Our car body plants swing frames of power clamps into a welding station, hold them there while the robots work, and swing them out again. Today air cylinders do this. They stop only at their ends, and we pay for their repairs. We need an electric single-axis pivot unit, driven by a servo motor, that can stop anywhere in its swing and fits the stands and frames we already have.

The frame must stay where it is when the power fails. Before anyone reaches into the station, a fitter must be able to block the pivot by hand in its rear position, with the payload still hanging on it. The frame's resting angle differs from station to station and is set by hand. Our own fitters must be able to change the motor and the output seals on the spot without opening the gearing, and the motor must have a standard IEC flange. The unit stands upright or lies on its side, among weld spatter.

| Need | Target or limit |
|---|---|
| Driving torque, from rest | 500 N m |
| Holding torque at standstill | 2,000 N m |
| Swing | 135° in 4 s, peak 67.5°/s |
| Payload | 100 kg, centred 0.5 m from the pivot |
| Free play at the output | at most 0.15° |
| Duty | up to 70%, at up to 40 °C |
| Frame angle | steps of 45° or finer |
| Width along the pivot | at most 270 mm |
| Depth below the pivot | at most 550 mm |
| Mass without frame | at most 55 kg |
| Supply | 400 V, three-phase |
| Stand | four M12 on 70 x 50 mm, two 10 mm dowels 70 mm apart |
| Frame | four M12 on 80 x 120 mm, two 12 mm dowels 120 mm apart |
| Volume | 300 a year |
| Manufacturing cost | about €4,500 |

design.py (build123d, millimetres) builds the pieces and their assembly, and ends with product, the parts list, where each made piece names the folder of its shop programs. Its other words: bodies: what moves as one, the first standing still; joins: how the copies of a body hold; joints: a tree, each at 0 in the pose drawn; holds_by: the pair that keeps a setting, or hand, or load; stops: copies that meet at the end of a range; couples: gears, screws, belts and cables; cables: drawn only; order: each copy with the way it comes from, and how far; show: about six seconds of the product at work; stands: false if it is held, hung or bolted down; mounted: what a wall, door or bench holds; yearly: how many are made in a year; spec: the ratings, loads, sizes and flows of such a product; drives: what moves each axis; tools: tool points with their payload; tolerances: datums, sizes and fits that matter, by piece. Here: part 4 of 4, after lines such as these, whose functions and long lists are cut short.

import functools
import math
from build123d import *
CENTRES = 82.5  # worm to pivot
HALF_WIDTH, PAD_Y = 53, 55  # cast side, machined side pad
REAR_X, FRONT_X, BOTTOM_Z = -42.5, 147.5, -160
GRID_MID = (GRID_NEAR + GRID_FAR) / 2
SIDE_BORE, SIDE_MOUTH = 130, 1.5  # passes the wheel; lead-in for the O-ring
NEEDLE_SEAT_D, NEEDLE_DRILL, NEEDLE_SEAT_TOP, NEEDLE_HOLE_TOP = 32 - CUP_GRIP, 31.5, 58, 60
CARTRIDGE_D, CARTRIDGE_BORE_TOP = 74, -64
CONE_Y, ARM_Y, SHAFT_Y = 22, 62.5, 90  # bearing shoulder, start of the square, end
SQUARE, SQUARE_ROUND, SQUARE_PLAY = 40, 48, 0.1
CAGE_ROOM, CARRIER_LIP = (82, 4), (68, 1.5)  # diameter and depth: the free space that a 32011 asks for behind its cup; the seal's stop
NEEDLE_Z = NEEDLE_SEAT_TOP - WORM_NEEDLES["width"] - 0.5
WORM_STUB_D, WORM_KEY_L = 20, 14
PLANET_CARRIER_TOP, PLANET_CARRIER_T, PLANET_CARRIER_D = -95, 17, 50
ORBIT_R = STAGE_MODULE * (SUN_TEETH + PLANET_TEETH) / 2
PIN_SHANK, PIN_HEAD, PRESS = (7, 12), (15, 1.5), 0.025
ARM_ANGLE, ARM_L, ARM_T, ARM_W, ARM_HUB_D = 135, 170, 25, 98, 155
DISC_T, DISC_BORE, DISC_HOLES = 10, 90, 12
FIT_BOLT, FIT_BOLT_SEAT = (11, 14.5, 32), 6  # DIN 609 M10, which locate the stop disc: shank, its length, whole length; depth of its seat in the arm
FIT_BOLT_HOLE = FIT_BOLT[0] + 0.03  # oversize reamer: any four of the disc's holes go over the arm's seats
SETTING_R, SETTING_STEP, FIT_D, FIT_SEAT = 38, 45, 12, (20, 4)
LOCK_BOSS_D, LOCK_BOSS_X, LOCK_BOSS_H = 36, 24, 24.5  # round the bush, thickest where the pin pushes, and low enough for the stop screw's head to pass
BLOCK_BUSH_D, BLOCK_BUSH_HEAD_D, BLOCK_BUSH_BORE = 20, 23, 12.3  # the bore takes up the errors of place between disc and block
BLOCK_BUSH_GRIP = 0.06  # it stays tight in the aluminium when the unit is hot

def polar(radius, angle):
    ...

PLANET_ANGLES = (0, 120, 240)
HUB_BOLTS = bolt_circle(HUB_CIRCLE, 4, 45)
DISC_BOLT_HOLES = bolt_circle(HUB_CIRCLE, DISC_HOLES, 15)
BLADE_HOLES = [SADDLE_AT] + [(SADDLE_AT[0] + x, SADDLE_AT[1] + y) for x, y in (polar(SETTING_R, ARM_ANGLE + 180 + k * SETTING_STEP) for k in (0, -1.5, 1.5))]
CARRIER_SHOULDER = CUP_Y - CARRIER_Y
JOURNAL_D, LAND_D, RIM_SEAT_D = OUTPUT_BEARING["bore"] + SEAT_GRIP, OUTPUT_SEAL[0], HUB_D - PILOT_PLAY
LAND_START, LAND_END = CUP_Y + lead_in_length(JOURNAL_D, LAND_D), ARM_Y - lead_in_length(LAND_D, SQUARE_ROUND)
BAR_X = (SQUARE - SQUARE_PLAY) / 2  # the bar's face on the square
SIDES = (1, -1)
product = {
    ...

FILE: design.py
    "tolerances": {
        "Housing": {"general": "ISO 2768-mK", "datums": [[GRID_MID, -PAD_Y, -GRID_MID + 10], [0, -PAD_Y + 10, SIDE_BORE / 2], [REAR_X + 3, 0, BOTTOM_Z]],
                    "features": [*[{"at": [0, s * (PAD_Y - 10), SIDE_BORE / 2], "size": "H7", "position": 0.05, "ra": 1.6} for s in SIDES],
                                 *[{"at": [GRID_MID, s * PAD_Y, -GRID_MID + 10], "place": 0.05} for s in SIDES],
                                 {"at": [CENTRES, 0, CARTRIDGE_BORE_TOP - 20], "d": CARTRIDGE_D, "size": "H7", "position": 0.05, "ra": 1.6},
                                 {"at": [CENTRES, 0, NEEDLE_Z + 10], "d": NEEDLE_SEAT_D, "size": "JS6", "position": 0.05}]},
        "Arm": {"general": "ISO 2768-mK", "features": [*[{"at": [0, s * SQUARE / 2, 0], "place": 0.025} for s in SIDES], *[{"at": [x, y, 0], "d": FIT_D, "size": "H7", "position": 0.03} for x, y in BLADE_HOLES],
                                                      *[{"at": [x, y, (ARM_T - FIT_BOLT_SEAT) / 2], "d": FIT_BOLT[0], "size": "H7", "position": 0.03} for x, y in HUB_BOLTS]]},
        "Output shaft": {"general": "ISO 2768-mK", "features": [*[{"at": [0, s * BAR_X, t * (ARM_Y + ARM_T / 2)], "place": 0.025} for s in SIDES for t in SIDES],
                                                               *[{"at": [JOURNAL_D / 2, 0, s * (CONE_Y + 10)], "size": "js5", "ra": 0.4} for s in SIDES],
                                                               *[{"at": [LAND_D / 2, 0, s * (LAND_END - 5)], "size": "h8", "ra": 0.4} for s in SIDES],
                                                               *[{"at": [JOURNAL_D / 2 + 3, 0, s * CONE_Y], "place": 0.05} for s in SIDES]]},
        "Bearing carrier": {"general": "ISO 2768-mK", "features": [{"at": [CAGE_ROOM[0] / 2 + 2, 0, CARRIER_SHOULDER], "place": 0.05}]},
        "Planet carrier": {"general": "ISO 2768-fK", "features": [*[{"at": [*polar(ORBIT_R, a), PIN_SHANK[1] / 2], "d": PIN_SHANK[0], "size": "H7", "position": 0.03} for a in PLANET_ANGLES],
                                                                 {"at": [0, 0, PLANET_CARRIER_T / 2], "d": WORM_STUB_D, "size": "JS6"}]},
        "Stop disc": {"general": "ISO 2768-mK", "features": [{"at": [x, y, -DISC_T / 2], "d": FIT_BOLT_HOLE, "size": "H7", "position": 0.03} for x, y in DISC_BOLT_HOLES]},
        "Block bush": {"general": "ISO 2768-mK", "features": [{"at": [(BLOCK_BUSH_D + BLOCK_BUSH_GRIP) / 2, 0, LOCK_BOSS_H / 2], "size": "h7"}]},
    },
    "stands": False,
    "mounted": ["Housing-1"],
}
